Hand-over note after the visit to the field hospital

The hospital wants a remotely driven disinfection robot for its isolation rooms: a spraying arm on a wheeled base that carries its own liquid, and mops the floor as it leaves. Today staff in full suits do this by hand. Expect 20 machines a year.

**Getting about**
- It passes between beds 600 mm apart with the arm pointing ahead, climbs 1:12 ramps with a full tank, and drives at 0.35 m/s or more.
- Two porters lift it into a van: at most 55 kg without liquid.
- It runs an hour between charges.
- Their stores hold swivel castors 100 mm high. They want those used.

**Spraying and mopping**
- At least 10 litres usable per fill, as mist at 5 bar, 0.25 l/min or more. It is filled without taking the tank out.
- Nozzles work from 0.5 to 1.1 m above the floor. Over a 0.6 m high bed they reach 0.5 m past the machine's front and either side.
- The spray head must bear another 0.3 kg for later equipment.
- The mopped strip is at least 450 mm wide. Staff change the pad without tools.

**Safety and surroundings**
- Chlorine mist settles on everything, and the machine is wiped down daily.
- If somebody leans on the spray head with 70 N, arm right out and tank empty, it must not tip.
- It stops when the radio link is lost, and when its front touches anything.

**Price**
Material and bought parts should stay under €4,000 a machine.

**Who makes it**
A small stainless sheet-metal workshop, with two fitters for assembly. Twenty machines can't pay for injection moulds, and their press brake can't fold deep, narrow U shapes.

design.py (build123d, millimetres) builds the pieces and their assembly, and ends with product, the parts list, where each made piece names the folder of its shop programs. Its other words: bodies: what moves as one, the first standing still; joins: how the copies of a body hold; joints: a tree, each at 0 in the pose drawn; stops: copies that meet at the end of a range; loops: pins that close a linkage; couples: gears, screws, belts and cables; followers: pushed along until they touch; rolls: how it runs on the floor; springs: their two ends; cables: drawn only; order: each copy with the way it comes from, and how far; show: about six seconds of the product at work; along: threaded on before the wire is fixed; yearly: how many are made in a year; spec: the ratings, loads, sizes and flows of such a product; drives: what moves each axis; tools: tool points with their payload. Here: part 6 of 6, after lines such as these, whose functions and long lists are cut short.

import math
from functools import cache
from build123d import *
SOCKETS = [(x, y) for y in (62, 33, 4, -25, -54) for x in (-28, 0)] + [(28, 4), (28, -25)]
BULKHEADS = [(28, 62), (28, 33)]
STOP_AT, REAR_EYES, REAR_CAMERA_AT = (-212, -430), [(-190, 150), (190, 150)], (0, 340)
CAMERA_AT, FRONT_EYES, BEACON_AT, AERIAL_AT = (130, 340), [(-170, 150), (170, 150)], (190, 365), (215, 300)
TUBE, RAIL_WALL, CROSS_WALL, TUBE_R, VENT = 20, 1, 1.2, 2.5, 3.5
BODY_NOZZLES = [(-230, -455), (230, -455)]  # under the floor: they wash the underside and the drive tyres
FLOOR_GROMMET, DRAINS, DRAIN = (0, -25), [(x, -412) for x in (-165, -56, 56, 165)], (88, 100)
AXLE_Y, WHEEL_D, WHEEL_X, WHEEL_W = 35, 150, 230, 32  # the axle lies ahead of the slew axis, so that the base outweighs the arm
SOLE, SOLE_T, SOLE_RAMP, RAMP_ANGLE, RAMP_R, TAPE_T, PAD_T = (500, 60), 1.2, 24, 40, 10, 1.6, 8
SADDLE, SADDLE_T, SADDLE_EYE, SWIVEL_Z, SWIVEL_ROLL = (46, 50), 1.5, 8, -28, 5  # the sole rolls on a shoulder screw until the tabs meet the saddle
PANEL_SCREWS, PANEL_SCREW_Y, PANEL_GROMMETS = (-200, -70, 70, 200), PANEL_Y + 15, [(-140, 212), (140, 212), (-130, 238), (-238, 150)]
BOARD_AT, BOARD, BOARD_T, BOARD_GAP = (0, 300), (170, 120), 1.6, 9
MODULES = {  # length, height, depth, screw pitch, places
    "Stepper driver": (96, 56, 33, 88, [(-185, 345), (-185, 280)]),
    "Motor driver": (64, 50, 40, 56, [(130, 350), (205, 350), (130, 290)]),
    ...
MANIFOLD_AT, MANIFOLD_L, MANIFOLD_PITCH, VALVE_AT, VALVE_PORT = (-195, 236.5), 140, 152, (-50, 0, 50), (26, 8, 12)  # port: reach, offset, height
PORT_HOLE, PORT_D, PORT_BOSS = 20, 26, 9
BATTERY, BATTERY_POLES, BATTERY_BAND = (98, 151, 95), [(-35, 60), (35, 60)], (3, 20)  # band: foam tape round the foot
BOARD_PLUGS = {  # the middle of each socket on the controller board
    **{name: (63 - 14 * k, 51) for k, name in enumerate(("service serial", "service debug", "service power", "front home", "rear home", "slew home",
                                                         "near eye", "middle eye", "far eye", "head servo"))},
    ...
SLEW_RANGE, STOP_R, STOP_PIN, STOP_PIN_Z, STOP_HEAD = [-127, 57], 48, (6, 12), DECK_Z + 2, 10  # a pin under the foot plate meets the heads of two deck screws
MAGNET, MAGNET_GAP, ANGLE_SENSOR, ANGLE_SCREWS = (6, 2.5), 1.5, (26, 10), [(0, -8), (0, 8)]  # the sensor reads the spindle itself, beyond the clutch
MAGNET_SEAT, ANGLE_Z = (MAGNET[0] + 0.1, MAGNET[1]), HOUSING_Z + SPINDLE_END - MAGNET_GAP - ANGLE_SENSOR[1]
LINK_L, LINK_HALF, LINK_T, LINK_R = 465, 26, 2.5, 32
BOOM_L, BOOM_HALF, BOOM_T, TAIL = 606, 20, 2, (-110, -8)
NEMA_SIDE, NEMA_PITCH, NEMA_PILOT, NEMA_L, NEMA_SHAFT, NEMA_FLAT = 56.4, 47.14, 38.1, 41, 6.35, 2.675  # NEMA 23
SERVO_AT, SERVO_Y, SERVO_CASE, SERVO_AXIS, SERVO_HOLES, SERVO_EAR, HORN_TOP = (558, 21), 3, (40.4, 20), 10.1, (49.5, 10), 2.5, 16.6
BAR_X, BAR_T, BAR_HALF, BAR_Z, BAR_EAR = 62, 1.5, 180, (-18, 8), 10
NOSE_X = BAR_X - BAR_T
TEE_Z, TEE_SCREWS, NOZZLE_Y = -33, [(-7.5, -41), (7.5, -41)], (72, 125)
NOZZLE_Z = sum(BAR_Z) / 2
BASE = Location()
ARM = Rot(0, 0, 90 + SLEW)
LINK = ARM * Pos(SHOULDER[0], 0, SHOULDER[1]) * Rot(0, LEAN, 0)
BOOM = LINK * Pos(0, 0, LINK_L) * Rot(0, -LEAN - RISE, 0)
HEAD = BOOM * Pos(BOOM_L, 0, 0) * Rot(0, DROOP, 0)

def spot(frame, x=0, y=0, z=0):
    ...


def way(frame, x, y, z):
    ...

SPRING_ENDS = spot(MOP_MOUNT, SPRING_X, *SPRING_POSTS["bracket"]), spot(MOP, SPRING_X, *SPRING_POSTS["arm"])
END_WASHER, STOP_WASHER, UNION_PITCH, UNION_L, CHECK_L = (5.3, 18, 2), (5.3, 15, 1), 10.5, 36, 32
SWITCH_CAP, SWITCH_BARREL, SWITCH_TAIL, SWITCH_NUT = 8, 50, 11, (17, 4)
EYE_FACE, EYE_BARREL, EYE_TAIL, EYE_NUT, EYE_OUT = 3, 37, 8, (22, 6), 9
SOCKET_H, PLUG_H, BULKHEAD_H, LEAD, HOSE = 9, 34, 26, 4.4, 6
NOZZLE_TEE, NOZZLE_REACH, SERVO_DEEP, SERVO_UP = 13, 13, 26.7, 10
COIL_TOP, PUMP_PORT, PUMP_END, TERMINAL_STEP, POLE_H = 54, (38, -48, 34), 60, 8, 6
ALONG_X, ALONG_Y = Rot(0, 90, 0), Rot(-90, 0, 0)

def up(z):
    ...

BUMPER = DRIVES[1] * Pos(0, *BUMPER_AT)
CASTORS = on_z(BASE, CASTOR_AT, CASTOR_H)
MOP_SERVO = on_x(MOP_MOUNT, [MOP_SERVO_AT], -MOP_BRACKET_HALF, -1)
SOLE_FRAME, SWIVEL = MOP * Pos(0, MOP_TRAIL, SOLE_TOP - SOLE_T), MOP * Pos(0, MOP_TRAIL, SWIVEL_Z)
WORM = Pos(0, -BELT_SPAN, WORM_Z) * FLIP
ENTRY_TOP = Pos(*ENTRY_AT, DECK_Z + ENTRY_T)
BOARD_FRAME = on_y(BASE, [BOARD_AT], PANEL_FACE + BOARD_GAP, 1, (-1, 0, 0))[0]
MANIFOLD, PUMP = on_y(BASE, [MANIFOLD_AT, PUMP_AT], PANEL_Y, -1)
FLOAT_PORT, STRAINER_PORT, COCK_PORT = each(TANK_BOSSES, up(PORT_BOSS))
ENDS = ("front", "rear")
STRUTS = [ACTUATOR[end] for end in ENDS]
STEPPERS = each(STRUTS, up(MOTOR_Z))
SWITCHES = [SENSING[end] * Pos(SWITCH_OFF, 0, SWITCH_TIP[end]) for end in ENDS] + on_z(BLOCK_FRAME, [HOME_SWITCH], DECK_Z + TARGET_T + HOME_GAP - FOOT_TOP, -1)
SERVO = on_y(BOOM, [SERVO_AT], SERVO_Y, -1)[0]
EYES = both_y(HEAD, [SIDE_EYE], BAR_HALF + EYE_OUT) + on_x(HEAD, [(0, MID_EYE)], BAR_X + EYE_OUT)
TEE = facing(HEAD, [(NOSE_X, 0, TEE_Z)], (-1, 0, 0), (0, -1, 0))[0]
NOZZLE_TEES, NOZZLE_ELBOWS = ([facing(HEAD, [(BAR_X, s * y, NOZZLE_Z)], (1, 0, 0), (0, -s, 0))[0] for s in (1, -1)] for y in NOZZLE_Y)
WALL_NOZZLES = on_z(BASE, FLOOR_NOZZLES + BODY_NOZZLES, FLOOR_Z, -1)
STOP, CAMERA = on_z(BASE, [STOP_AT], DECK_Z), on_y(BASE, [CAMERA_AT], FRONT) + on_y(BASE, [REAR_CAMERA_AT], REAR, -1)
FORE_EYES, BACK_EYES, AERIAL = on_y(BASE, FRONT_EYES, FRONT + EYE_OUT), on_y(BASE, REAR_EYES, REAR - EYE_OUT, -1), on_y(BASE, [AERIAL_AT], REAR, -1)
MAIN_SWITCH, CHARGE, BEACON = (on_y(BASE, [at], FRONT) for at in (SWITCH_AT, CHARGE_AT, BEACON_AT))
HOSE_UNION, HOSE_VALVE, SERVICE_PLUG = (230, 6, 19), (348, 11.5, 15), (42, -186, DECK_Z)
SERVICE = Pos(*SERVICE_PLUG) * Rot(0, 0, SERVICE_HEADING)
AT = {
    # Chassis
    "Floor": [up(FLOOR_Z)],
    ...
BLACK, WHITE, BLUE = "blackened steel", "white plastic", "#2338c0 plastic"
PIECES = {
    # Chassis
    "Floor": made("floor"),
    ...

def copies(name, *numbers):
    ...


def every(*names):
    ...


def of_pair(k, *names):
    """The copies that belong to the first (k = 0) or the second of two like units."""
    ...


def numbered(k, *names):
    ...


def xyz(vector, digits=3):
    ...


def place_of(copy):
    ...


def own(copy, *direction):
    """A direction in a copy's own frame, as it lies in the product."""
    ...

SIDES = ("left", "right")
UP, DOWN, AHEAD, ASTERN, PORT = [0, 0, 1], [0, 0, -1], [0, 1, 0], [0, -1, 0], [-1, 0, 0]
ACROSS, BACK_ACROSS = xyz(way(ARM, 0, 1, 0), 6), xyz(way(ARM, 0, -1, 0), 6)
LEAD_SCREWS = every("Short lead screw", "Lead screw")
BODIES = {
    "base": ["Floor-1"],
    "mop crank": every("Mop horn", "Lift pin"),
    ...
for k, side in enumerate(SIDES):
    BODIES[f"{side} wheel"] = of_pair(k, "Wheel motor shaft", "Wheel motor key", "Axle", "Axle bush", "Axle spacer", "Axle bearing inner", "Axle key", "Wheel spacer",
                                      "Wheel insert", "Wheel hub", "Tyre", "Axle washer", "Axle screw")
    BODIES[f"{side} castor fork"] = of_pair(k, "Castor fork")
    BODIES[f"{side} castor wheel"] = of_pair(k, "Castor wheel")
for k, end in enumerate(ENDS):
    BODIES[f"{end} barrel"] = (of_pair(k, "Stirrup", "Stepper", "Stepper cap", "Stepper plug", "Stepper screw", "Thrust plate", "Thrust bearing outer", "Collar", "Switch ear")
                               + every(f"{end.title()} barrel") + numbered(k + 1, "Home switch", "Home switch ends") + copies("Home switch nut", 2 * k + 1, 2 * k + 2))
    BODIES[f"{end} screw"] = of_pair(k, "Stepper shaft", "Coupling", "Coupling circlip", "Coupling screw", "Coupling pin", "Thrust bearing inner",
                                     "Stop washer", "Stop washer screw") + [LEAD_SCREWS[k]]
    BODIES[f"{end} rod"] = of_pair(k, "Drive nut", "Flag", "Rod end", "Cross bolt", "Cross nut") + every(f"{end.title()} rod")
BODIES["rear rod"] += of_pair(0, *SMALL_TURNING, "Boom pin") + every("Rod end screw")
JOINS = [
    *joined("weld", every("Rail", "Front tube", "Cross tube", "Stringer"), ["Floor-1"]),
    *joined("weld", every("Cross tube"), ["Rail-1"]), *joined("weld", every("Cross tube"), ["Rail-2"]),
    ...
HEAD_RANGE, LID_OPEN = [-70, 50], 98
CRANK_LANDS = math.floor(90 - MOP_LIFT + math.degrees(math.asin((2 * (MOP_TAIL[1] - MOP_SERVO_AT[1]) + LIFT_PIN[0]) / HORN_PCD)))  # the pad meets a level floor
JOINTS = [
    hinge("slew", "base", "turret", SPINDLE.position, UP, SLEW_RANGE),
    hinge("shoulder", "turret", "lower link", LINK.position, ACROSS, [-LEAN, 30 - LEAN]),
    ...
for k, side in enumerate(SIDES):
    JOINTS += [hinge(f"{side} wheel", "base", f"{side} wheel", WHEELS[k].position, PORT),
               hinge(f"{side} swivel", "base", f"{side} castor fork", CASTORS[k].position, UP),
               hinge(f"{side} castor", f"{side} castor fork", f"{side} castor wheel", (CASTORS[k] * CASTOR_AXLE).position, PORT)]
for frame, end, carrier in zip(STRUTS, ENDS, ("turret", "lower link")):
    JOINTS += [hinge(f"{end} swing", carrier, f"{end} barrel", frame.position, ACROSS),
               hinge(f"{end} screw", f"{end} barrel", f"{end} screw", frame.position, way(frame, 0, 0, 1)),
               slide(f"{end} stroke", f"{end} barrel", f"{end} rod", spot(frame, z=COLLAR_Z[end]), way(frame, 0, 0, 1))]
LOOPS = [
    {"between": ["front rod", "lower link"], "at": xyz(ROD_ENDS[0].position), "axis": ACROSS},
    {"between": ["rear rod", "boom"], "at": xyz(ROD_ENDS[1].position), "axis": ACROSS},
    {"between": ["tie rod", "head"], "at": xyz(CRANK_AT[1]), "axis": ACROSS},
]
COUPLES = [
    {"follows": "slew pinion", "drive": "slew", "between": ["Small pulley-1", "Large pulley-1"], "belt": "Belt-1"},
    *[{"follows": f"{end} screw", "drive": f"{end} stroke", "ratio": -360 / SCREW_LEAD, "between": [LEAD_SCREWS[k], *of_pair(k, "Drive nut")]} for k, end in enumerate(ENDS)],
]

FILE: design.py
# At half its stepper's holding torque an actuator pushes with 0.275 N m x 2 pi / 3 mm x 0.34 = 196 N at 10 mm/s, and with 320 N at most.
# The worm's 3.5 N m would give 14 N m through the 60 : 15 belt; the belt sets the rating, and the driver's current limit the peak.
# The slew works 2 degrees inside its stops, and needs no homing run: the absolute sensor on the spindle gives its angle, also after a slip.
# That angle tells the two targets apart, and their edges trim the sensor's zero as the switch passes them.
# The arm has no brakes of its own: the worm and the two Tr12 x 3 screws lock themselves
# The wheel brakes close whenever the contactor opens, with 4 N m each; a full robot on a 1 : 12 ramp needs 1.8.
# The mop's pin lifts with 57 N on a 7 mm crank, and rests on its dead centre when the mop is up.
AXES = [
    {"joint": "slew", "by": ["Slew gearbox-1", "Slew motor shaft-1"], "rated": 7, "peak": 10, "speed": 13, "brake": True},
    {"joint": "shoulder", "by": ["Stepper-1", "Stepper shaft-1"], "rated": 28, "peak": 45, "speed": 4, "brake": True},
    {"joint": "elbow", "by": ["Stepper-2", "Stepper shaft-2"], "rated": 18, "peak": 30, "speed": 5, "brake": True},
    {"joint": "head", "by": ["Head servo-1", "Head horn-1"], "rated": 1.1, "peak": 3.2, "speed": 300},
    {"joint": "mop crank", "by": ["Mop servo-1", "Mop horn-1"], "rated": 1.1, "peak": 3.2, "speed": 300},
    *[{"joint": f"{side} wheel", "by": of_pair(k, "Wheel gearbox", "Wheel motor shaft"), "rated": 5, "peak": 5, "speed": 320, "brake": True} for k, side in enumerate(SIDES)],
]


# ---- Cables and hoses

CORD, CLEAR_HOSE, TIE_STRAP, TIE_HEAD = "black rubber", "clear", 1.6, 5


def station(body, point, direction):
    return [body, xyz(point, 1), xyz(Vector(direction).normalized())]


def cable(d, finish, stations):
    return {"d": d, "finish": finish, "through": stations}


def laid(d, *corners, finish=CORD, body="base"):
    """A cable in straight runs, bent round each corner at three and a half diameters."""
    points = [Vector(p) for p in corners]
    runs = [(b - a).normalized() for a, b in zip(points, points[1:])]
    stations = [station(body, points[0], runs[0])]
    for p, a, b in zip(points[1:], runs, runs[1:]):
        back = 3.5 * d * math.tan(math.radians(a.get_angle(b)) / 2)
        stations += [station(body, p - a * back, a), station(body, p + b * back, b)]
    return cable(d, finish, stations + [station(body, points[-1], runs[-1])])


def draped(d, finish, start, points, end):
    """A cable that flows through (body, point) pairs; start and end are its directions there."""
    runs = [b[1] - a[1] for a, b in zip(points, points[1:])]
    ways = [start, *[a.normalized() * b.length + b.normalized() * a.length for a, b in zip(runs, runs[1:])], end]
    return cable(d, finish, [station(body, p, direction) for (body, p), direction in zip(points, ways)])


def on(body, frame, *points):
    return [(body, spot(frame, *p)) for p in points]


def tie(body, frame, corners):
    """A nylon cable tie round the corners in the frame's xy, with its head on the first; drawn as two cords"""
    points = [spot(frame, *p) for p in corners]
    out = (points[0] - sum(points, Vector()) / len(points)).normalized()
    closing = points[0] + (points[-1] - points[0]).normalized() * 0.5
    return [laid(TIE_STRAP, *points, closing, finish=WHITE, body=body), laid(TIE_HEAD, points[0], points[0] + out * TIE_HEAD, finish=WHITE, body=body)]


def girth(near, far, side, other=None):
    """The corners of a rectangle, from the middle of its near edge."""
    other = -side if other is None else other
    return [(near, (side + other) / 2), (near, side), (far, side), (far, other), (near, other)]


# The harness lies loose on the deck and slides there as the arm slews, though its points stand on the base
# It is up to three layers deep. Each row: body, the middle of the lowest layer, the way across it and up from it, and how far it fans out
HARNESS = [
    ("base", Vector(-162, -184, 412), Vector(0.85, 0.53, 0), Vector(UP), 2.8),
    ("base", Vector(-92, -214, 408), Vector(0.1, 1, 0), Vector(UP), 2),
    ("base", Vector(-35, -200, 412), Vector(-0.4, 0.92, 0), Vector(UP), 1),
    ("turret", spot(ARM, -100, 0, 436), Vector(ACROSS), way(ARM, -0.6, 0, 0.8), 1),
    *[("lower link", spot(LINK, x, 0, z), Vector(ACROSS), way(LINK, -1, 0, 0), 1) for x, z in ((-18, 42), (-10, 95), (-12, 185), (-27, 265), (-33, 345), (-24, 410))],
    *[("boom", spot(BOOM, x, 0, z), Vector(ACROSS), way(BOOM, 0, 0, 1), 1) for x, z in ((36, -9), (135, -4), (195, 8), (281, 11), (348, 14), (412, 12))],
]


def strand(across, layer, rows):
    return [(body, middle + side * across * fan + rise * 5.4 * layer) for body, middle, side, rise, fan in HARNESS[:rows]]


def from_entry(at, height, reach):
    """Up out of a plug or bulkhead, and over the others toward the rear."""
    x, y = at
    return on("base", ENTRY_TOP, (x, y, height), (x + 0.35 * reach, y - reach, height + reach), (1.2 * x, (y - reach - 150) / 2, height + 0.45 * reach))


def arm_lead(socket, across, layer, rows, points, end, slack=()):
    """slack: a wider way over the deck, outside the entry plate."""
    x, y = SOCKETS[socket]
    over_deck = on("base", ENTRY_TOP, (x, y, PLUG_H), (x - 11, y - 20, PLUG_H + 18)) + on("base", BASE, *slack) if slack else from_entry((x, y), PLUG_H, 23)
    lead = draped(LEAD, CORD, UP, over_deck + strand(across, layer, rows)[bool(slack):] + points, end)
    return cable(LEAD, CORD, [station("base", spot(ENTRY_TOP, *SOCKETS[socket], 3), UP), *lead["through"]])


def arm_hose(bulkhead, across, reach, over_deck, points, end):
    """The hoses take a tighter way round the foot plate than the leads, and bulge behind the link."""
    way_up = strand(across, 0, 7)[2:] + strand(across, 1, 8)[7:] + strand(across, 3, 9)[8:] + strand(across, 1, 10)[9:] + strand(across, 0, 12)[10:]
    return draped(HOSE, CLEAR_HOSE, UP, from_entry(BULKHEADS[bulkhead], BULKHEAD_H + 6, reach)[:2] + on("base", BASE, *over_deck) + way_up + points, end)


def through_fitting(at):
    return on("boom", BOOM * Pos(*at), (-20, 0, 0), (0, 0, 0), (20, 0, 0))


def union_port(side, end):
    return on("boom", BOOM * Pos(*HOSE_UNION), *[(end * x, side * UNION_PITCH / 2, 0) for x in (UNION_L / 2 + 4, UNION_L / 2 - 2, 4)])[::-end]


def branch_hose(side):
    """From the tee, in two opposite bends, to the first nozzle on that side."""
    start, end, along = spot(HEAD, NOSE_X - 6.5, side * 21.5, TEE_Z), spot(HEAD, BAR_X - NOZZLE_TEE, side * (NOZZLE_Y[0] - NOZZLE_REACH), NOZZLE_Z), way(HEAD, 0, side, 0)
    chord = (end - start).normalized()
    return cable(HOSE, CLEAR_HOSE, [station("head", start, along), station("head", (start + end) / 2, chord * 2 * chord.dot(along) - along), station("head", end, along)])


def tail_of(body, frame, length):
    return on(body, frame, (0, 0, -length))


SWITCH_L, EYE_L = SWITCH_CAP + SWITCH_BARREL + SWITCH_TAIL, EYE_FACE + EYE_BARREL + EYE_TAIL
PLUG_OUT = (-NEMA_SIDE / 2 - 10, 0, 6 - NEMA_L)
ARM_LEADS = {
    "front stepper": arm_lead(8, -13, 1, 3, on("turret", ARM, (-112, -30, 440), (-84, -46, 486), (-30, -44, 498), (12, -34, 508), (46, -8, 510))
                              + on("front barrel", STEPPERS[0], (PLUG_OUT[0] + 4, 0, PLUG_OUT[2] + 5)), way(STEPPERS[0], 0.25, 0, -1)),
    "front home": arm_lead(6, -8.4, 1, 3, on("turret", ARM, (-108, -25, 442), (-82, -42, 491), (-30, -39, 504), (14, -30, 516), (46, 10, 526))
                           + on("front barrel", STRUTS[0], (-22, 38, 92), (20, 24, 112)) + tail_of("front barrel", SWITCHES[0], SWITCH_L), way(SWITCHES[0], 0, 0, 1)),
    "rear stepper": arm_lead(4, -3.8, 1, 3, on("turret", ARM, (-146, 14, 430)) + on("rear barrel", STEPPERS[1], (PLUG_OUT[0] - 23, 0, PLUG_OUT[2] - 26), PLUG_OUT), way(STEPPERS[1], 1, 0, 0)),
    "rear home": arm_lead(2, 0.8, 1, 5, on("lower link", LINK, (-17, 6, 92), (-42, 15, 124)) + on("rear barrel", STRUTS[1], (2, 23, 97), (-28, 13, 113), (-38, 5, 151), (-47, 0, 190))
                          + tail_of("rear barrel", SWITCHES[1], SWITCH_L), way(SWITCHES[1], 0, 0, 1), slack=[(-234, -80, 436), (-228, -150, 408), (-205, -198, 403), (-160, -226, 403)]),
    "slew home": arm_lead(0, 5.4, 1, 3, on("turret", ARM, (-122, 40, 430), (-92, 68, 474), (-62, 98, 496)) + tail_of("turret", SWITCHES[2], SWITCH_L), DOWN,
                          slack=[(-242, -50, 425), (-246, -140, 403), (-232, -194, 403), (-172, -236, 403)]),
    "near eye": arm_lead(11, 0.9, 0, 16, on("boom", BOOM, (480, 6, 2), (522, 6, -34), (556, 12, -64), (582, 30, -84)) + on("head", HEAD, (57, 62, -69), (42, 92, -43), (27, 111, -15))
                         + tail_of("head", EYES[0], EYE_L), way(EYES[0], 0, 0, 1)),
    "middle eye": arm_lead(10, -3.7, 0, 16, on("boom", BOOM, (480, 1, 0), (520, 1, -34), (548, 4, -52), (580, 11, -36), (592, 13.5, -12), (594, 13.5, 8), (610, 9, 26))
                           + tail_of("head", EYES[2], EYE_L), way(EYES[2], 0, 0, 1)),
    "far eye": arm_lead(9, -8.3, 0, 16, on("boom", BOOM, (480, -4, 2), (522, -4, -34), (556, -10, -62), (580, -36, -80)) + on("head", HEAD, (34, -88, -40), (25, -112, -11))
                        + tail_of("head", EYES[1], EYE_L), way(EYES[1], 0, 0, 1)),
    "head servo": arm_lead(7, -12.9, 0, 16, on("boom", BOOM, (470, -10, 14), (505, 16, 22)) + on("boom", SERVO, (-SERVO_AXIS, 0, 5 - SERVO_DEEP)), way(SERVO, 1, 0, 0)),
    **{name: arm_lead(socket, across, 2, 3, on("base", SERVICE, (-13, y, 8)), way(SERVICE, 1, 0, 0))
       for name, socket, across, y in (("service serial", 1, -4, 5), ("service debug", 3, -8.6, 0), ("service power", 5, -13.2, -5))},
}
LEAD_SOCKETS = dict(zip(ARM_LEADS, (8, 6, 4, 2, 0, 11, 10, 9, 7, 1, 3, 5)))
ARM_HOSES = [
    arm_hose(0, 12.5, 44, [(-134, -82, 444), (-104, -156, 417)], union_port(1, -1), way(BOOM, 1, 0, 0)),
    arm_hose(1, 6.3, 31, [(-148, -140, 432), (-106, -196, 412)], union_port(-1, -1), way(BOOM, 1, 0, 0)),
    draped(HOSE, CLEAR_HOSE, way(BOOM, 1, 0, 0), union_port(0, 1) + through_fitting(HOSE_VALVE)
           + on("boom", BOOM, (412, 12, 17), (442, 12, -14), (447, 10, -77), (492, 6, -115), (548, 2, -115)) + on("head", TEE, (0, -21.5, 6.5)), way(TEE, 0, 1, 0)),
    branch_hose(1), branch_hose(-1),
    *[laid(HOSE, *[spot(HEAD, BAR_X - NOZZLE_TEE, s * y, NOZZLE_Z) for y in (NOZZLE_Y[0] + NOZZLE_REACH, NOZZLE_Y[1] - NOZZLE_REACH)], finish=CLEAR_HOSE, body="head") for s in (1, -1)],
]
TIES = [
    *tie("base", Location(Plane(HARNESS[2][1] + (0, 0, 5), UP, HARNESS[2][2].cross(Vector(UP)))), girth(9, -9, 17)),
    *tie("lower link", LINK * up(258), girth(-39, -11, LINK_HALF + 2.8)),  # through the top windows of both sides
    *tie("lower link", LINK * up(168), [(-35, 0), (-35, 8), (-14, 18), (-5, 18), (-5, -18), (-14, -18), (-35, -8)]),  # through the rear web's window
    *tie("boom", BOOM * Pos(80, -BOOM_HALF, 0) * ALONG_X, [(-21, 4), (-21, -2.8), (2.5, -2.8), (2.5, 4), (11, 4), (11, 10), (0, 10)]),  # the servo's lead, to the far side
    *tie("boom", BOOM * Pos(168, 0, 0) * ALONG_X, girth(-20, 5, BOOM_HALF + 2.8, 7)),  # the near hose, through a window
    *tie("boom", BOOM * Pos(310, 0, 0) * ALONG_X, girth(-19.5, 27.7, BOOM_HALF + 2.8)),  # round the whole boom
    *tie("boom", BOOM * Pos(412, 0, 0) * ALONG_X, girth(-22, -7.5, 16.5)),  # round the harness, behind a spacer
    *tie("boom", BOOM * Pos(528, 1, -39) * Rot(0, 128, 0), girth(6, -6, 10)),
]


# Inside the base. Cables leave the partition forward, and cross in lanes one before the other

def board_plug(name):
    return spot(BOARD_FRAME, *BOARD_PLUGS[name], BOARD_T + 7)


def terminal(name, k, along):
    _, height, depth, *_ = MODULES[name]
    return spot(AT[name][k], along, 4.5 - height / 2, depth - TERMINAL_STEP)


def lane(number, *points):
    return [Vector(p.X, -282 + 6 * number, p.Z) for p in map(Vector, points)]


def across_panel(d, number, start, end, finish=CORD):
    return laid(d, start, *lane(number, start, end), end, finish=finish)


def forward(d, number, start, *corners, finish=CORD):
    return laid(d, start, *lane(number, start, corners[0]), *corners, finish=finish)


def to_socket(number, start, socket, z):
    under = spot(ENTRY_TOP, *SOCKETS[socket], -10)
    x = under.X + 5 * (socket // 2 - 2)
    return forward(LEAD, number, start, (x, -150, z), (under.X, under.Y, z), under)


def through_partition(d, number, start, side, offset, y, *corners, finish=CORD):
    x, z = (a + b for a, b in zip(PANEL_GROMMETS[side], offset))
    return forward(d, number, start, (x, y, z), *corners, finish=finish)


def to_wheel_motor(d, number, start, side, offset, z, x, radius):
    """Through the floor at an offset from the grommet's middle, to the rear of the motor."""
    hole = Vector(FLOOR_GROMMET) + Vector(side * offset[0], offset[1])
    return forward(d, number, start, hole + (0, 0, z), hole + (0, 0, WHEEL_D / 2), (side * x, AXLE_Y - radius, WHEEL_D / 2))


def pole(k, side):
    return spot(AT["Battery"][k], *BATTERY_POLES[side], BATTERY[2] + POLE_H)


def to_pole(number, start, at, finish):
    return forward(5, number, start, at + (0, 0, 24), at, finish=finish)


def outlet(valve, side):
    return spot(MANIFOLD, -VALVE_PORT[0], VALVE_AT[valve] + side * VALVE_PORT[1], VALVE_PORT[2])


def from_valve(valve, side, x, *corners):
    """Out toward the wall and astern, inside the wet bay; corners in plan lie at the outlet's height."""
    start = outlet(valve, side)
    return laid(HOSE, start, (x, start.Y, start.Z), *[(*p, start.Z)[:3] for p in corners], finish=CLEAR_HOSE)


def to_bulkhead(k):
    """Down to the lowest grommet, along the floor far below the electrics, and up into the entry plate."""
    end, x, z = spot(ENTRY_TOP, *BULKHEADS[k], -18), PANEL_GROMMETS[3][0] + 3.3 * (1 - 2 * k), PANEL_GROMMETS[3][1]
    return from_valve(2, 2 * k - 1, -245, (-245, -400 - 8 * k), (x, -400 - 8 * k, z), (x, -200, z), (end.X, end.Y, z), end)


RED, WORM_END, PUMP_TOP = "red plastic", spot(WORM, -104, 0, -16.5), spot(PUMP, 0, PUMP_END, PUMP_PORT[2])
FLOAT_END, STRAINER_END = spot(FLOAT_PORT, z=20), spot(STRAINER_PORT, z=20)
NOZZLE_ENDS = [spot(nozzle, z=-20) for nozzle in WALL_NOZZLES]
PUMP_OUT, PUMP_IN = (spot(PUMP, s * PUMP_PORT[0], *PUMP_PORT[1:]) for s in (-1, 1))
MANIFOLD_IN, COIL = spot(MANIFOLD, VALVE_PORT[0], VALVE_AT[0], VALVE_PORT[2]), spot(MANIFOLD, 0, VALVE_AT[1], COIL_TOP)
MOP_LEAD = spot(MOP_SERVO[0], -SERVO_AXIS, 0, 5 - SERVO_DEEP)
EDGE_END = spot(BUMPER, 0, TUBE / 2 + 4, TUBE / 2)
POWER_CABLES = [
    laid(5, pole(0, 1), pole(0, 1) + (0, 0, 20), pole(1, 0) + (0, 0, 20), pole(1, 0), finish=RED),
    to_pole(2, terminal("Fuse block", 0, 17), pole(1, 1), RED), to_pole(9, terminal("Distribution block", 0, 17), pole(0, 0), CORD),
    forward(7, 14, terminal("Fuse block", 0, -6), spot(MAIN_SWITCH[0], z=-40)),
    across_panel(5, 1, terminal("Fuse block", 0, -16), terminal("Contactor", 0, -16), RED),
    across_panel(5, 6, terminal("Contactor", 0, 2), terminal("Distribution block", 0, -17), RED),
    forward(2.6, 11, terminal("Fuse block", 0, 2), spot(CHARGE[0], 3, 0, -18), finish=RED), forward(2.6, 12, terminal("Distribution block", 0, 11), spot(CHARGE[0], -3, 0, -18)),
    across_panel(2.6, 5, terminal("Fuse block", 0, 9), board_plug("supply") + (2.5, 0, 0), RED),
    across_panel(2.6, 7, terminal("Distribution block", 0, 7), board_plug("supply") - (2.5, 0, 0)),
    *[across_panel(5, 3 + k, terminal("Distribution block", 0, 7 * k - 11), terminal("Motor driver", k, -14)) for k in range(3)],
    across_panel(5, 8, terminal("Distribution block", 0, 13), terminal("Stepper driver", 1, -30)),
    across_panel(5, 1, terminal("Stepper driver", 1, -22), terminal("Stepper driver", 0, -22)),
    *[to_wheel_motor(4.5, 6 + k, terminal("Motor driver", k, 0), s, (2.4, -3.8), 250 + 6 * k, 45, 20.9) for k, s in enumerate((-1, 1))],
    *[to_wheel_motor(3, 13, board_plug("brakes") + (2.5 * s, 0, 0), s, (5.2, 1.2), 244, 27, 21) for s in (-1, 1)],
    forward(4.5, 10, terminal("Motor driver", 2, 0), (-136, WORM_END.Y, WORM_END.Z - 5), WORM_END - (0, 0, 5)),
    *[to_socket(2 + k, terminal("Stepper driver", k, 10), LEAD_SOCKETS[f"{end} stepper"], 366 - 6 * k) for k, end in enumerate(ENDS)],
    through_partition(4, 2, board_plug("pump"), 1, (0, 5), -400, (PUMP_TOP.X - 50, -420, 300), (PUMP_TOP.X, PUMP_TOP.Y, 300), PUMP_TOP),
    through_partition(5, 0, board_plug("valves"), 0, (0, 4), -430, (COIL.X, -430, COIL.Z), COIL),
]
SIGNAL_CABLES = [
    *[to_socket(4 + k, board_plug(name), socket, 376 - 6 * (socket % 3)) for k, (name, socket) in enumerate(list(LEAD_SOCKETS.items())[1:]) if "stepper" not in name],
    *[across_panel(3, -2, board_plug(f"{end} stepper"), terminal("Stepper driver", k, -8)) for k, end in enumerate(ENDS)],
    *[across_panel(3, -1 + k % 2, board_plug(f"{name} driver"), terminal("Motor driver", k, 14)) for k, name in enumerate((*SIDES, "slew"))],
    across_panel(5, 0, board_plug("contactor"), terminal("Contactor", 0, -10)), across_panel(3, -3, board_plug("receiver"), terminal("Receiver", 0, 14)),
    *[to_wheel_motor(3.5, 11, board_plug(f"{side} encoder"), s, (1.9, 4.8), 238, 10, 18.5) for side, s in zip(SIDES, (-1, 1))],
    forward(3.5, 3, board_plug("slew encoder"), (-128, WORM_END.Y, WORM_END.Z + 5), WORM_END + (0, 0, 5)),
    through_partition(3, 3, board_plug("mop servo"), 0, (-5, 2.5), -378, (-150, -378, 190), (-150, -378, MOP_LEAD.Z), (MOP_LEAD.X, -378, MOP_LEAD.Z), MOP_LEAD),
    forward(3.5, 12, board_plug("camera"), spot(CAMERA[0], z=-24)),
    through_partition(3.5, 5, board_plug("rear camera"), 2, (0, 4), -514, (REAR_CAMERA_AT[0], -514, REAR_CAMERA_AT[1]), spot(CAMERA[1], z=-24)),
    through_partition(LEAD, 6, board_plug("left rear eye"), 2, (-3, -2), -490, (REAR_EYES[0][0], -490, REAR_EYES[0][1]), spot(BACK_EYES[0], z=-EYE_L)),
    through_partition(LEAD, 7, board_plug("right rear eye"), 2, (3, -2), -508, (REAR_EYES[1][0], -508, 236), (REAR_EYES[1][0], -508, REAR_EYES[1][1]), spot(BACK_EYES[1], z=-EYE_L)),
    forward(2, 15, board_plug("charge"), spot(CHARGE[0], 0, -3, -18)), forward(3, 16, board_plug("beacon"), spot(BEACON[0], z=-38)),
    *[forward(LEAD, 19, board_plug(f"{side} front eye"), spot(eye, z=-EYE_L)) for side, eye in zip(SIDES, FORE_EYES)],
    forward(3.5, 17, board_plug("slew angle"), (0, -ANGLE_SENSOR[0] / 2, ANGLE_Z + ANGLE_SENSOR[1] / 2)),
    forward(3, 18, board_plug("edge"), (*FLOOR_GROMMET, 230), (*FLOOR_GROMMET, 90), (0, EDGE_END.Y - 35, 90), (0, EDGE_END.Y - 35, 58), (0, EDGE_END.Y, 58), EDGE_END),
    through_partition(3, 2, board_plug("float"), 0, (-4, -2), -385, (-170, -400, FLOAT_END.Z + 20), (-170, FLOAT_END.Y, FLOAT_END.Z), FLOAT_END),
    through_partition(4, 1, board_plug("stop"), 0, (3, -3), -455, (*STOP_AT, 300), spot(STOP[0], z=-45)),
    through_partition(3, 1, terminal("Receiver", 0, -16), 1, (-5, 1.5), -480, (AERIAL_AT[0], -525, AERIAL_AT[1]), spot(AERIAL[0], z=-12)),
]
BASE_HOSES = [
    laid(HOSE, STRAINER_END, STRAINER_END + (28, 0, 0), (208, -424, PUMP_IN.Z), (256, -424, PUMP_IN.Z), (256, PUMP_IN.Y, PUMP_IN.Z), PUMP_IN, finish=CLEAR_HOSE),
    laid(HOSE, PUMP_OUT, (130, PUMP_OUT.Y, PUMP_OUT.Z), (130, -515, MANIFOLD_IN.Z), (-126, -515, MANIFOLD_IN.Z),
         (-126, FLOAT_END.Y, FLOAT_END.Z + PORT_D), (-126, MANIFOLD_IN.Y, MANIFOLD_IN.Z), MANIFOLD_IN, finish=CLEAR_HOSE),
    *[from_valve(0, 1 - 2 * k, -256, (-256, -500), (-215, end.Y), (end.X, end.Y), end) for k, end in enumerate(NOZZLE_ENDS[:2])],
    from_valve(1, -1, -253, (-253, -400), BODY_NOZZLES[0], NOZZLE_ENDS[2]),
    from_valve(1, 1, -253, (-253, -520), (BODY_NOZZLES[1][0], -520), BODY_NOZZLES[1], NOZZLE_ENDS[3]),
    to_bulkhead(0), to_bulkhead(1),
]
CABLES = [*ARM_LEADS.values(), *ARM_HOSES, *TIES, *POWER_CABLES, *SIGNAL_CABLES, *BASE_HOSES]


# ---- Order of assembly

def put(items, source=None, travel=60, **more):
    return [{"put": items, **({"from": source, "travel": travel} if source else {}), **more}]


def fit(items, travel=40, source=(0, 0, 1)):
    """Copies that go in along their own axes; those that come from one side share a step."""
    sides = {}
    for copy in items:
        sides.setdefault(tuple(own(copy, *source)), []).append(copy)
    return [{"put": batch, "from": list(side), "travel": travel} for side, batch in sides.items()]


def fit_round(items, back, centre, out):
    """Copies that come in sideways, from their own side of the centre, and then along their axes."""
    side = lambda copy: math.copysign(45, (place_of(copy).position - Vector(centre)).dot(Vector(out)))
    return [{"put": [copy], "path": [xyz(Vector(own(copy, 0, 0, 1)) * back), xyz(Vector(out) * side(copy))]} for copy in items]


def whole(items, travel=60, source=(0, 0, 1)):
    """The parts of one bought unit, which go in together."""
    return put(items, own(items[0], *source), travel)


def group(name, *steps):
    return [{"group": name, "steps": [step for part in steps for step in part]}]


UNDER, SIDEWAYS = (0, 0, -1), (1, 0, 0)


def wheel_drive(k):
    side, bearing = SIDES[k], lambda n: numbered(2 * k + n, "Axle bearing outer", "Axle bearing inner")
    return [
        *group(f"{side} axle", put(of_pair(k, "Axle")), fit(of_pair(k, "Axle bush"), 30, UNDER), whole(bearing(1), 80), fit(of_pair(k, "Axle spacer"), 80), whole(bearing(2), 80)),
        *group(f"{side} drive", put(of_pair(k, "Axle housing")), put([f"@{side} axle"], own(f"Axle-{k + 1}", 0, 0, 1), 80),
               whole(of_pair(k, "Wheel gearbox", "Wheel motor", "Wheel motor shaft", "Wheel motor key"), 40, UNDER), fit(of_pair(k, "Drive bracket"), 120, SIDEWAYS),
               fit(of_pair(k, "Wheel motor screw", "Wheel spacer"), 80), fit(of_pair(k, "Axle key"), 30, SIDEWAYS),
               whole(of_pair(k, "Wheel hub", "Wheel insert", "Tyre")), fit(of_pair(k, "Axle washer")), fit(of_pair(k, "Axle screw"))),
        *put([f"@{side} drive"], path=[[0, -30, -30], [0, 0, -100]]), *fit(of_pair(k, "Drive bracket screw"), 80),  # the wheel comes up behind the mudguard's lip
        *put(of_pair(k, "Castor pad"), DOWN), *put(of_pair(k, "Castor plate", "Castor fork", "Castor wheel"), DOWN), *fit_round(of_pair(k, "Castor screw"), 16, CASTORS[k].position, PORT),
    ]


def flange_bearing(size, k):
    name = f"{size} bearing"
    return whole(numbered(k, f"{name} housing", f"{name} insert"), 20) + fit(copies(f"{name} screw", 2 * k - 1, 2 * k))


def with_nuts(plate, nuts):
    """A plate with its self-clinching nuts pressed in, as a group of its name."""
    return group(plate, put([plate]), fit(nuts, 10))


def actuator(k):
    end, n = ENDS[k], k + 1
    axis, tube, rod_tube = own(f"Stepper-{n}", 0, 0, 1), every(f"{end.title()} barrel"), every(f"{end.title()} rod")
    return [
        *group(f"{end} spindle", put(of_pair(k, "Coupling")), whole(of_pair(k, "Thrust bearing outer", "Thrust bearing inner"), 20, UNDER),
               fit(of_pair(k, "Coupling circlip"), 20, UNDER), fit([LEAD_SCREWS[k]]), fit(of_pair(k, "Coupling pin")), fit(of_pair(k, "Thrust plate"), 30, UNDER),
               whole(of_pair(k, "Stepper", "Stepper cap", "Stepper plug", "Stepper shaft"), 40, UNDER), fit(of_pair(k, "Coupling screw"))),
        *group(f"{end} ram", put(rod_tube), fit(of_pair(k, "Flag"), 100), fit(of_pair(k, "Collar"), 200, UNDER), fit(of_pair(k, "Drive nut"), 40, UNDER)),
        *group(f"{end} actuator", put(numbered(2 * n - 1, "Stirrup")), put(numbered(2 * n, "Stirrup"), BACK_ACROSS), fit(tube), fit(of_pair(k, "Switch ear")),
               put([f"@{end} spindle"], [-value for value in axis], 260), fit(of_pair(k, "Stepper screw")),
               fit(copies("Home switch nut", 2 * n - 1), 20), whole(numbered(n, "Home switch", "Home switch ends"), 80), fit(copies("Home switch nut", 2 * n)),
               put([f"@{end} ram"], axis, 200), fit(of_pair(k, "Stop washer"), 200), fit(of_pair(k, "Stop washer screw"), 200),
               fit(of_pair(k, "Rod end")), fit(of_pair(k, "Cross bolt")), fit(of_pair(k, "Cross nut"))),
    ]


def pivot(k):
    washers = of_pair(k, "Pivot washer")
    return fit(washers[:1]) + fit(of_pair(k, "Pivot bolt"), 90) + fit(washers[1:]) + fit(of_pair(k, "Pivot nut"))


def infrared_switch(k, name="Infrared"):
    return whole(numbered(k, f"{name} switch", f"{name} switch ends"), 60) + fit(copies(f"{name} nut", 2 * k - 1, 2 * k), 45)


ORDER = [
    # Chassis
    *group("frame", put(["Floor-1"]), put(every("Rail"), UP), put(every("Front tube", "Cross tube"), UP), put(every("Stringer", "Post"), UP), put(every("Slew plate"), UP)),
    *put(["@frame"]), *fit(every("Drive bracket nut", "Castor nut", "Floor nut", "Rail nut")), *fit(every("Rail plug"), 20),
    *put(every("Floor grommet"), UP), *fit(every("Floor nozzle", "Body nozzle")), *fit(every("Floor nozzle nut", "Body nozzle nut")), *put(every("Mudguard"), UP),
    *wheel_drive(0), *wheel_drive(1),
    *group("bumper weldment", put(every("Bumper")), put(every("Bumper arm"), ASTERN)),
    *group("bumper", put(["@bumper weldment"]), fit(every("Bumper plug", "Safety edge"))),
    *put(["@bumper"], AHEAD, 100), *fit(every("Bumper screw"), 15),
    # Slew unit
    *group("spindle", put(every("Spindle")), whole(numbered(1, "Slew bearing outer", "Slew bearing inner"), 130, UNDER), fit(every("Slew spacer"), 130, UNDER)),
    *group("slew cartridge", put(every("Slew housing")), fit(every("Slew seal")), put(["@spindle"], UP, 140), whole(numbered(2, "Slew bearing outer", "Slew bearing inner"), 80, UNDER),
           fit(every("Spindle circlip"), 40, UNDER), fit(every("Spindle key"), 30, SIDEWAYS), fit(every("Angle magnet"), 10, UNDER)),
    *put(["@slew cartridge"], UP, 140), *put(every("Slew housing screw"), path=[[0, 0, -120], [0, 150, 0]]),
    *group("pinion", put(every("Small pulley")), put(every("Pulley stub"), DOWN),  # pressed on the bench, with the anvil in the pulley's bore
           put(every("Steady bearing outer", "Steady bearing inner"), DOWN, 20)),
    *group("slew drive", put(every("Motor plate")), whole(every("Slew gearbox", "Slew motor", "Slew motor shaft"), 40, UNDER), fit(every("Slew motor screw", "Steady post")),
           put(["@pinion"], DOWN), fit(every("Small pulley screw")), put(every("Motor post"), UP), fit(every("Motor post foot screw"))),
    *put(["@slew drive"], DOWN), *fit(every("Motor post head screw")),
    *put(every("Belt"), in_place="wound"),  # the slack belt is laid over the small pulley's flange; it has nothing else to pass
    *put(numbered(1, "Clutch plate"), DOWN), *put(numbered(1, "Clutch lining"), DOWN),
    *group("large pulley", put(every("Large pulley")), fit(every("Clutch bush"), 20)),
    *put(["@large pulley"], DOWN),  # it slides up into the belt, and the motor is drawn back to tighten it
    *[step for copy in numbered(2, "Clutch lining", "Clutch plate") + every("Disc spring", "Clutch nut") for step in put([copy], DOWN)],
    *group("angle sensor", put(every("Sensor hanger")), fit(every("Angle sensor"), 20), fit(every("Angle sensor screw"))),
    *put(["@angle sensor"], DOWN), *fit(every("Sensor hanger screw")),
    *put(every("Steady plate"), DOWN, 30), *fit(every("Steady screw")),
    # Electrics and liquid
    *with_nuts("Partition stay-1", every("Stay nut")),
    *group("panel", put(every("Partition")), fit(every("Partition nut", "Wet side nut", "Partition grommet")), fit(every("Board standoff", "Stay stud"), 20, UNDER),
           put(["@Partition stay-1"], AHEAD, 20), fit(every("Stay stud nut"), 15), fit(every("Controller board")), fit(every("Board screw")),
           fit(every(*MODULES)), fit(every("Module screw")), fit(every("Valve manifold", "Pump")), fit(every("Valve screw", "Pump screw"))),

    *[step for strap, pad in zip(every("Battery strap"), every("Strap pad")) for step in group(strap, put([strap]), fit([pad], 20))],
    *group("Tank strap-1", put(every("Tank strap")), fit(every("Tank pad", "Tank side pad"), 20)),
    *[step for k in (0, 1) for step in group(f"{SIDES[k]} battery", put(of_pair(k, "Battery")), put(of_pair(k, "Battery band"), DOWN, 30))
      + put([f"@{SIDES[k]} battery"], path=[[0, -30, 0], [0, 0, 320]])],
    *put(["@Battery strap-1"], UP, 320), *put(["@Battery strap-2"], UP, 320), *fit(every("Battery strap screw"), 320),
    *put(["@panel"], path=[[0, -26, 0], [0, 0, 320]]), *fit(every("Partition screw", "Stay screw")),
    *group("welded tank", put(every("Tank")), fit(every("Tank boss", "Tank neck"))),
    *group("tank", put(["@welded tank"]), fit(every("Float switch", "Drain cock"), 80), whole(every("Strainer", "Strainer mesh"), 80), fit(every("Tank cap"))),
    *put(["@tank"], UP, 320), *put(["@Tank strap-1"], ASTERN, 200), *fit(every("Tank strap screw")),
    # Mop
    *group("sledge", put(every("Mop sole")), fit(every("Mop guide"), 20), fit(every("Hook tape"), 30, UNDER), fit(every("Mop pad"), 30, UNDER)),
    *group("track", put(every("Mop track")), fit(every("Mop saddle") + numbered(2, "Mop plunger nut"), 30), put(["@sledge"], list(SIDEWAYS), SOLE[0] + 30),
           whole(every("Mop plunger", "Mop plunger ball"), 30), fit(numbered(1, "Mop plunger nut"), 20)),  # the plunger is set against the sole, and locked
    *group("mop head", put(every("Mop arm")), fit(numbered(2, "Spring post"), 20), fit(numbered(2, "Spring post nut"), 20), put(["@track"], own("Mop arm-1", *UNDER)),
           put(every("Mop washer"), PORT), fit(every("Mop pivot"), 80), put(every("Mop pivot nut"), path=[xyz(way(SWIVEL, 0, -1, 0) * 9.5), [-SOLE[0], 0, 0]])),
    *group("mop unit", put(every("Mop bracket")), whole(every("Mop servo", "Mop servo base", "Mop horn")), fit(every("Mop servo screw")), fit(every("Mop servo nut"), 15),
           fit(numbered(1, "Spring post"), 20), fit(numbered(1, "Spring post nut"), 15), fit(every("Mop axle"), 120), fit(every("Mop sleeve"), 30, UNDER),
           put(["@mop head"], DOWN), fit(every("Mop axle screw", "Lift pin")), put(every("Mop spring"), UP)),
    *put(["@mop unit"], DOWN), *fit(every("Mop bracket screw")),
    # Hood
    *group("hood weldment", put(every("Deck")), put(every("Front wall"), DOWN), put(every("Rear wall"), DOWN), fit(numbered(1, "Tank housing")), fit(numbered(2, "Tank housing")),
           *[put(of_pair(k, "Hinge fixed leaf", "Hinge moving leaf"), AHEAD) for k in (0, 1)]),
    *with_nuts("Lid-1", every("Lid nut")),
    *group("hood", put(["@hood weldment"]), fit(every("Deck nut", "Door nut", "Hatch nut"), 10), put(every("Partition seal"), DOWN), fit(every("Partition end seal", "Door gasket", "Hatch gasket"), 20),
           put(["@Lid-1"], path=[[0, -30, 0], [0, 0, 40]]), fit(every("Lid screw")),
           fit(every("Entry plate", "Target")), fit(every("Entry screw", "Target screw", "Socket", "Power socket", "Data socket")),
           *[whole(of_pair(k, "Bulkhead", "Bulkhead collar")) for k in (0, 1)], whole(every("Stop button", "Stop head")),
           fit(every("Main switch", "Charge socket", "Beacon", "Aerial", "Camera", "Breather"), 60),
           *[infrared_switch(k, f"{end.title()} infrared") for end in ENDS for k in (1, 2)],
           fit(every("Entry nut", "Stop nut", "Main switch nut", "Charge socket nut", "Beacon nut", "Rear wall nut", "Camera nut", "Breather nut"), 60)),
    *put(["@hood"], UP, 450), *fit(every("Deck screw")), *put(every("Hood shim"), DOWN, 30), *fit(every("Hood washer")), *fit(every("Hood screw")),
    *put(every("Skirt seal"), in_place="poured"), *put(every("Notch seal"), in_place="poured"),  # gunned in from outside, and through the hatches
    *fit(every("Door", "Hatch")), *fit(every("Door screw", "Hatch screw")),
    # Turret
    *group("turret weldment", put(every("Foot plate")), fit(every("Cheek", "Clevis"))),
    *group("turret", put(["@turret weldment"]), fit(every("Stop pin"), 20, UNDER), fit(of_pair(0, "Large bearing nut"), 10), flange_bearing("Large", 1), flange_bearing("Large", 2),
           fit(every("Switch block")), fit(every("Switch block screw")), whole(numbered(3, "Home switch", "Home switch ends"), 60, UNDER), fit(copies("Home switch nut", 5), 60)),
    *put(["@turret"], UP), *fit(every("Foot screw")),
    # Lower link
    *with_nuts("Front web-1", every("Web nut")[:8]), *with_nuts("Rear web-1", every("Web nut")[8:]),
    *with_nuts("Link side-1", copies("Large bearing nut", 5, 6)), *with_nuts("Link side-2", copies("Large bearing nut", 7, 8)),
    *group("link", put(["@Link side-2"]), put(every("Shoulder hub", "Link spacer") + numbered(2, "Heel lug"), ACROSS), put(["@Front web-1"], ACROSS),
           put(["@Rear web-1"], ACROSS), put(numbered(1, "Heel lug"), ACROSS), put(["@Link side-1"], ACROSS), fit(every("Web screw", "Heel screw", "Link spacer screw")),
           flange_bearing("Large", 3), flange_bearing("Large", 4)),
    *put(["@link"], xyz(way(ARM, -1, 0, 0), 6), 100), *put(every("Shoulder pin"), BACK_ACROSS, 160), *fit(of_pair(0, "Hub screw", "Large bearing grub")),
    # Boom and head
    *group("servo unit", put(every("Servo plate")), whole(every("Head servo", "Head servo base", "Head horn")), fit(every("Head servo screw"))),
    *with_nuts("Head plate-1", every("Hose tee nut")),
    *group("spray head", put(every("Head block")), put(every("Head lever"), BACK_ACROSS), fit(every("Lever screw")), fit(every("Lever nut")),
           put(["@Head plate-1"], own("Head block-1", *SIDEWAYS)), fit(every("Spray bar"), 80, SIDEWAYS),
           fit(every("Spray bar screw")), whole(every("Hose tee", "Hose tee collars"), 30, (0, -1, 0)), fit(every("Hose tee screw")),
           fit(every("Nozzle tee", "Nozzle elbow"), 40, UNDER), fit(every("Mist nozzle")), *[infrared_switch(k) for k in (1, 2, 3)]),
    *with_nuts("Boom side-1", copies("Small bearing nut", 1, 2, 5, 6)), *with_nuts("Boom side-2", copies("Small bearing nut", 3, 4, 7, 8)),
    *group("boom", put(["@Boom side-2"]), put(every("Elbow hub", "Boom spacer", "Servo post"), ACROSS), put(["@servo unit"], ACROSS), fit(every("Servo post screw", "Servo sleeve")),
           put(["@Boom side-1"], ACROSS), fit(every("Boom screw", "Yellow screw", "Servo sleeve screw")), *[flange_bearing("Small", k) for k in (1, 2, 3, 4)],
           put(["@spray head"], xyz(way(BOOM, 1, 0, 0), 6), 100), put(every("Long head sleeve"), DOWN, 40), put(every("Short head sleeve"), DOWN, 40),
           put(numbered(2, "Boom pin"), ACROSS, 80), fit(every("Head block screw") + of_pair(1, "Small bearing grub")),
           put(every("Tie rod"), BACK_ACROSS), fit(every("Tie pin"), 10)),
    *put(["@boom"], path=[xyz(way(LINK, 1, 0, 0) * 14), xyz(way(LINK, 0, 0, 1) * 100)]),  # the hub passes beside the clinch nuts
    *put(every("Elbow pin"), ACROSS, 100), *fit(of_pair(1, "Hub screw", "Large bearing grub")),
    # Actuators
    *actuator(0), *group("pinned actuator", put(["@front actuator"]), fit(every("Rod pin")), fit(every("Rod pin sleeve"), 20, UNDER)),
    *put(["@pinned actuator"], own("Stepper-1", 1, 0, 0), 150), *fit(every("Rod pin screw")), *pivot(0),
    *actuator(1), *put(["@rear actuator"], own("Stepper-2", -1, 0, 0), 150), *put(every("Heel sleeve"), DOWN, 30),
    *pivot(1), *put(numbered(1, "Boom pin"), ACROSS, 80), *fit(every("Rod end screw") + of_pair(0, "Small bearing grub")),
    # Harness
    *fit(every("Plug", "Power plug", "Data plug")), *whole(every("Service plug", "Service cap")), *put(every("Hose union", "Anti-drip valve"), UP),
]

product = {
    "name": "Hospital disinfection robot with spray arm",
    "yearly": 20,
    "pieces": PIECES,
    "bodies": BODIES,
    "joins": JOINS,
    "joints": JOINTS,
    "stops": [{"joint": "lid", "at": 0, "between": ["Lid-1", "Tank housing-2"]},
              {"joint": "lid", "at": LID_OPEN, "between": ["Hinge moving leaf-1", "Hinge fixed leaf-1"]},
              *[{"joint": "slew", "at": at, "between": ["Stop pin-1", f"Deck screw-{k}"]} for k, at in enumerate(SLEW_RANGE, 1)],
              {"joint": "mop change", "at": -2 * SOLE_T, "between": ["Mop sole-1", "Mop track-1"]},
              *[{"joint": "mop swivel", "at": s * SWIVEL_ROLL, "between": ["Mop saddle-1", "Mop arm-1"]} for s in (-1, 1)]],
    "followers": [{"joint": "mop", "between": ["Mop arm-1", "Lift pin-1"], "toward": -1},
                  {"joint": "mop detent", "between": ["Mop plunger ball-1", "Mop sole-1"], "toward": -1}],
    "springs": [{"copy": "Mop spring-1", "from": ["base", xyz(SPRING_ENDS[0])], "to": ["mop", xyz(SPRING_ENDS[1])]}],
    "loops": LOOPS,
    "couples": COUPLES,
    "drives": AXES,
    "tools": [{"on": "Spray bar-1", "at": xyz(spot(HEAD, BAR_X + BAR_T, 0, NOZZLE_Z)), "payload_kg": 0.3}],
    "rolls": {"along": AHEAD, "wheels": [[f"{side} {joint}", f"{wheel}-{k + 1}"] for k, side in enumerate(SIDES) for joint, wheel in (("wheel", "Tyre"), ("castor", "Castor wheel"))]},
    # Rails
    #   24 V, 30 A (4 mm2): two 12 V 12 Ah batteries in series, the main fuse and the key switch. Minus goes to one bar of the distribution block
    #   24 V charge, 5 A (1 mm2), 29.4 V at most: from the main fuse through its own to the socket. Two open vents in the front wall, low and high, air the batteries (IEC 62485)
    #     The charger's plug bridges the socket's third pin to minus, which holds the contactor off
    #   24 V drives, 30 A: the contactor's first pole and the block's other bar, to the five drivers (2.5 mm2)
    #     The stop button breaks the contactor's coil, and so does the chip after 0.5 s without radio or under 21 V
    #   24 V board, 7.5 A (1 mm2): from the key switch through its own fuse
    #   24 V board drive, 5 A: the contactor's second pole and F2, to the pump, the valves, the brakes and the 6 V converters; 4.3 A at most
    #   24 V logic, 2 A: F1, to the converters, the beacon and the contactor's coil
    #   12 V, 1 A (U2, to 42 V in): home switches and cameras. 6 V, 3 A for each servo (U4, U5). 5 V, 2 A (U1, to 32 V in): infrared switches, encoders, receiver. 3.3 V (U3): the chip
    # Loads and inputs, each with the board's socket of the same name; sockets with unlike pins differ in series or pin count
    #   Wheel motors, each limited to 2.8 A for 5 N m: Motor drivers 1 and 2, two-core cables through the floor grommet; their encoders by four-core cables beside them
    #   Wheel brakes, 2 x 0.2 A (Q6): two-core cables beside the motors'
    #   Slew motor, limited to 0.45 A: Motor driver 3, two-core cable; its encoder by a four-core cable, the spindle's angle sensor by a three-core one
    #   Shoulder and elbow steppers, 2 A a phase: Stepper drivers 1 and 2, over the entry plate by the leads "front stepper" and "rear stepper"
    #   Head servo, 2.5 A peak: lead "head servo". Mop servo, 2.5 A peak: three-core cable through the left partition grommet and a drain
    #   Home switches: leads "front home", "rear home" and "slew home". Infrared switches: leads "near eye", "middle eye" and "far eye"
    #     On their five-pin sockets 12 V, 6 V and 5 V each have a pin of their own, so that a lead in the wrong socket stays dead
    #   Service plug: serial and debug lines behind resistors and clamping diodes, and 5 V behind a 0.1 A fuse; its three leads use different pins
    #   Front camera, and two front infrared switches that slow the robot to 0.15 m/s within 400 of things: cables through the dry bay
    #   Safety edge: two-core cable through the floor grommet. Pressed or cut, it stops the wheels, and then lets them only back away
    #   Beacon, 20 mA (Q7): warns of a low tank, and of a battery under 23 V. The receiver sends both to the operator's handset
    #   Rear camera, and two rear infrared switches that stop the robot from backing into things: upper left partition grommet
    #   Pump, 1.7 A (Q1): right partition grommet. Valves, 3 x 0.2 A (Q2 to Q4), float switch and stop button: left partition grommet. Contactor coil, 0.1 A: Q5
    "cables": CABLES,
    "order": ORDER,
    "show": [
        {"move": {"roll": 200}, "seconds": 0.8},
        {"move": {"slew": 45, "shoulder": 18, "elbow": 6, "head": 30}, "seconds": 1.2},
        {"move": {"slew": -50, "head": -35}, "seconds": 1.6},
        {"move": {"shoulder": -6, "elbow": -35, "head": -55, "mop crank": CRANK_LANDS}, "seconds": 1.1},
        {"move": {"slew": 0, "shoulder": 0, "elbow": 0, "head": 0, "roll": 0}, "seconds": 1.5},
        {"move": {"mop crank": 0}, "seconds": 0.5},
    ],
    "spec": {"grams": 40000,
             "volts": 24,
             # Liquid runs from the strainer through pump, valve, two hoses, union, anti-drip valve and tee to four nozzles, 0.28 l/min in all; only the end fittings are listed
             "flows": [{"of": "water", "bar": 5, "in": xyz(spot(elbow, NOZZLE_REACH - 1, 0, -NOZZLE_TEE)), "out": xyz(spot(elbow, z=BAR_T + 8)), "bore": 2} for elbow in NOZZLE_ELBOWS]},
}
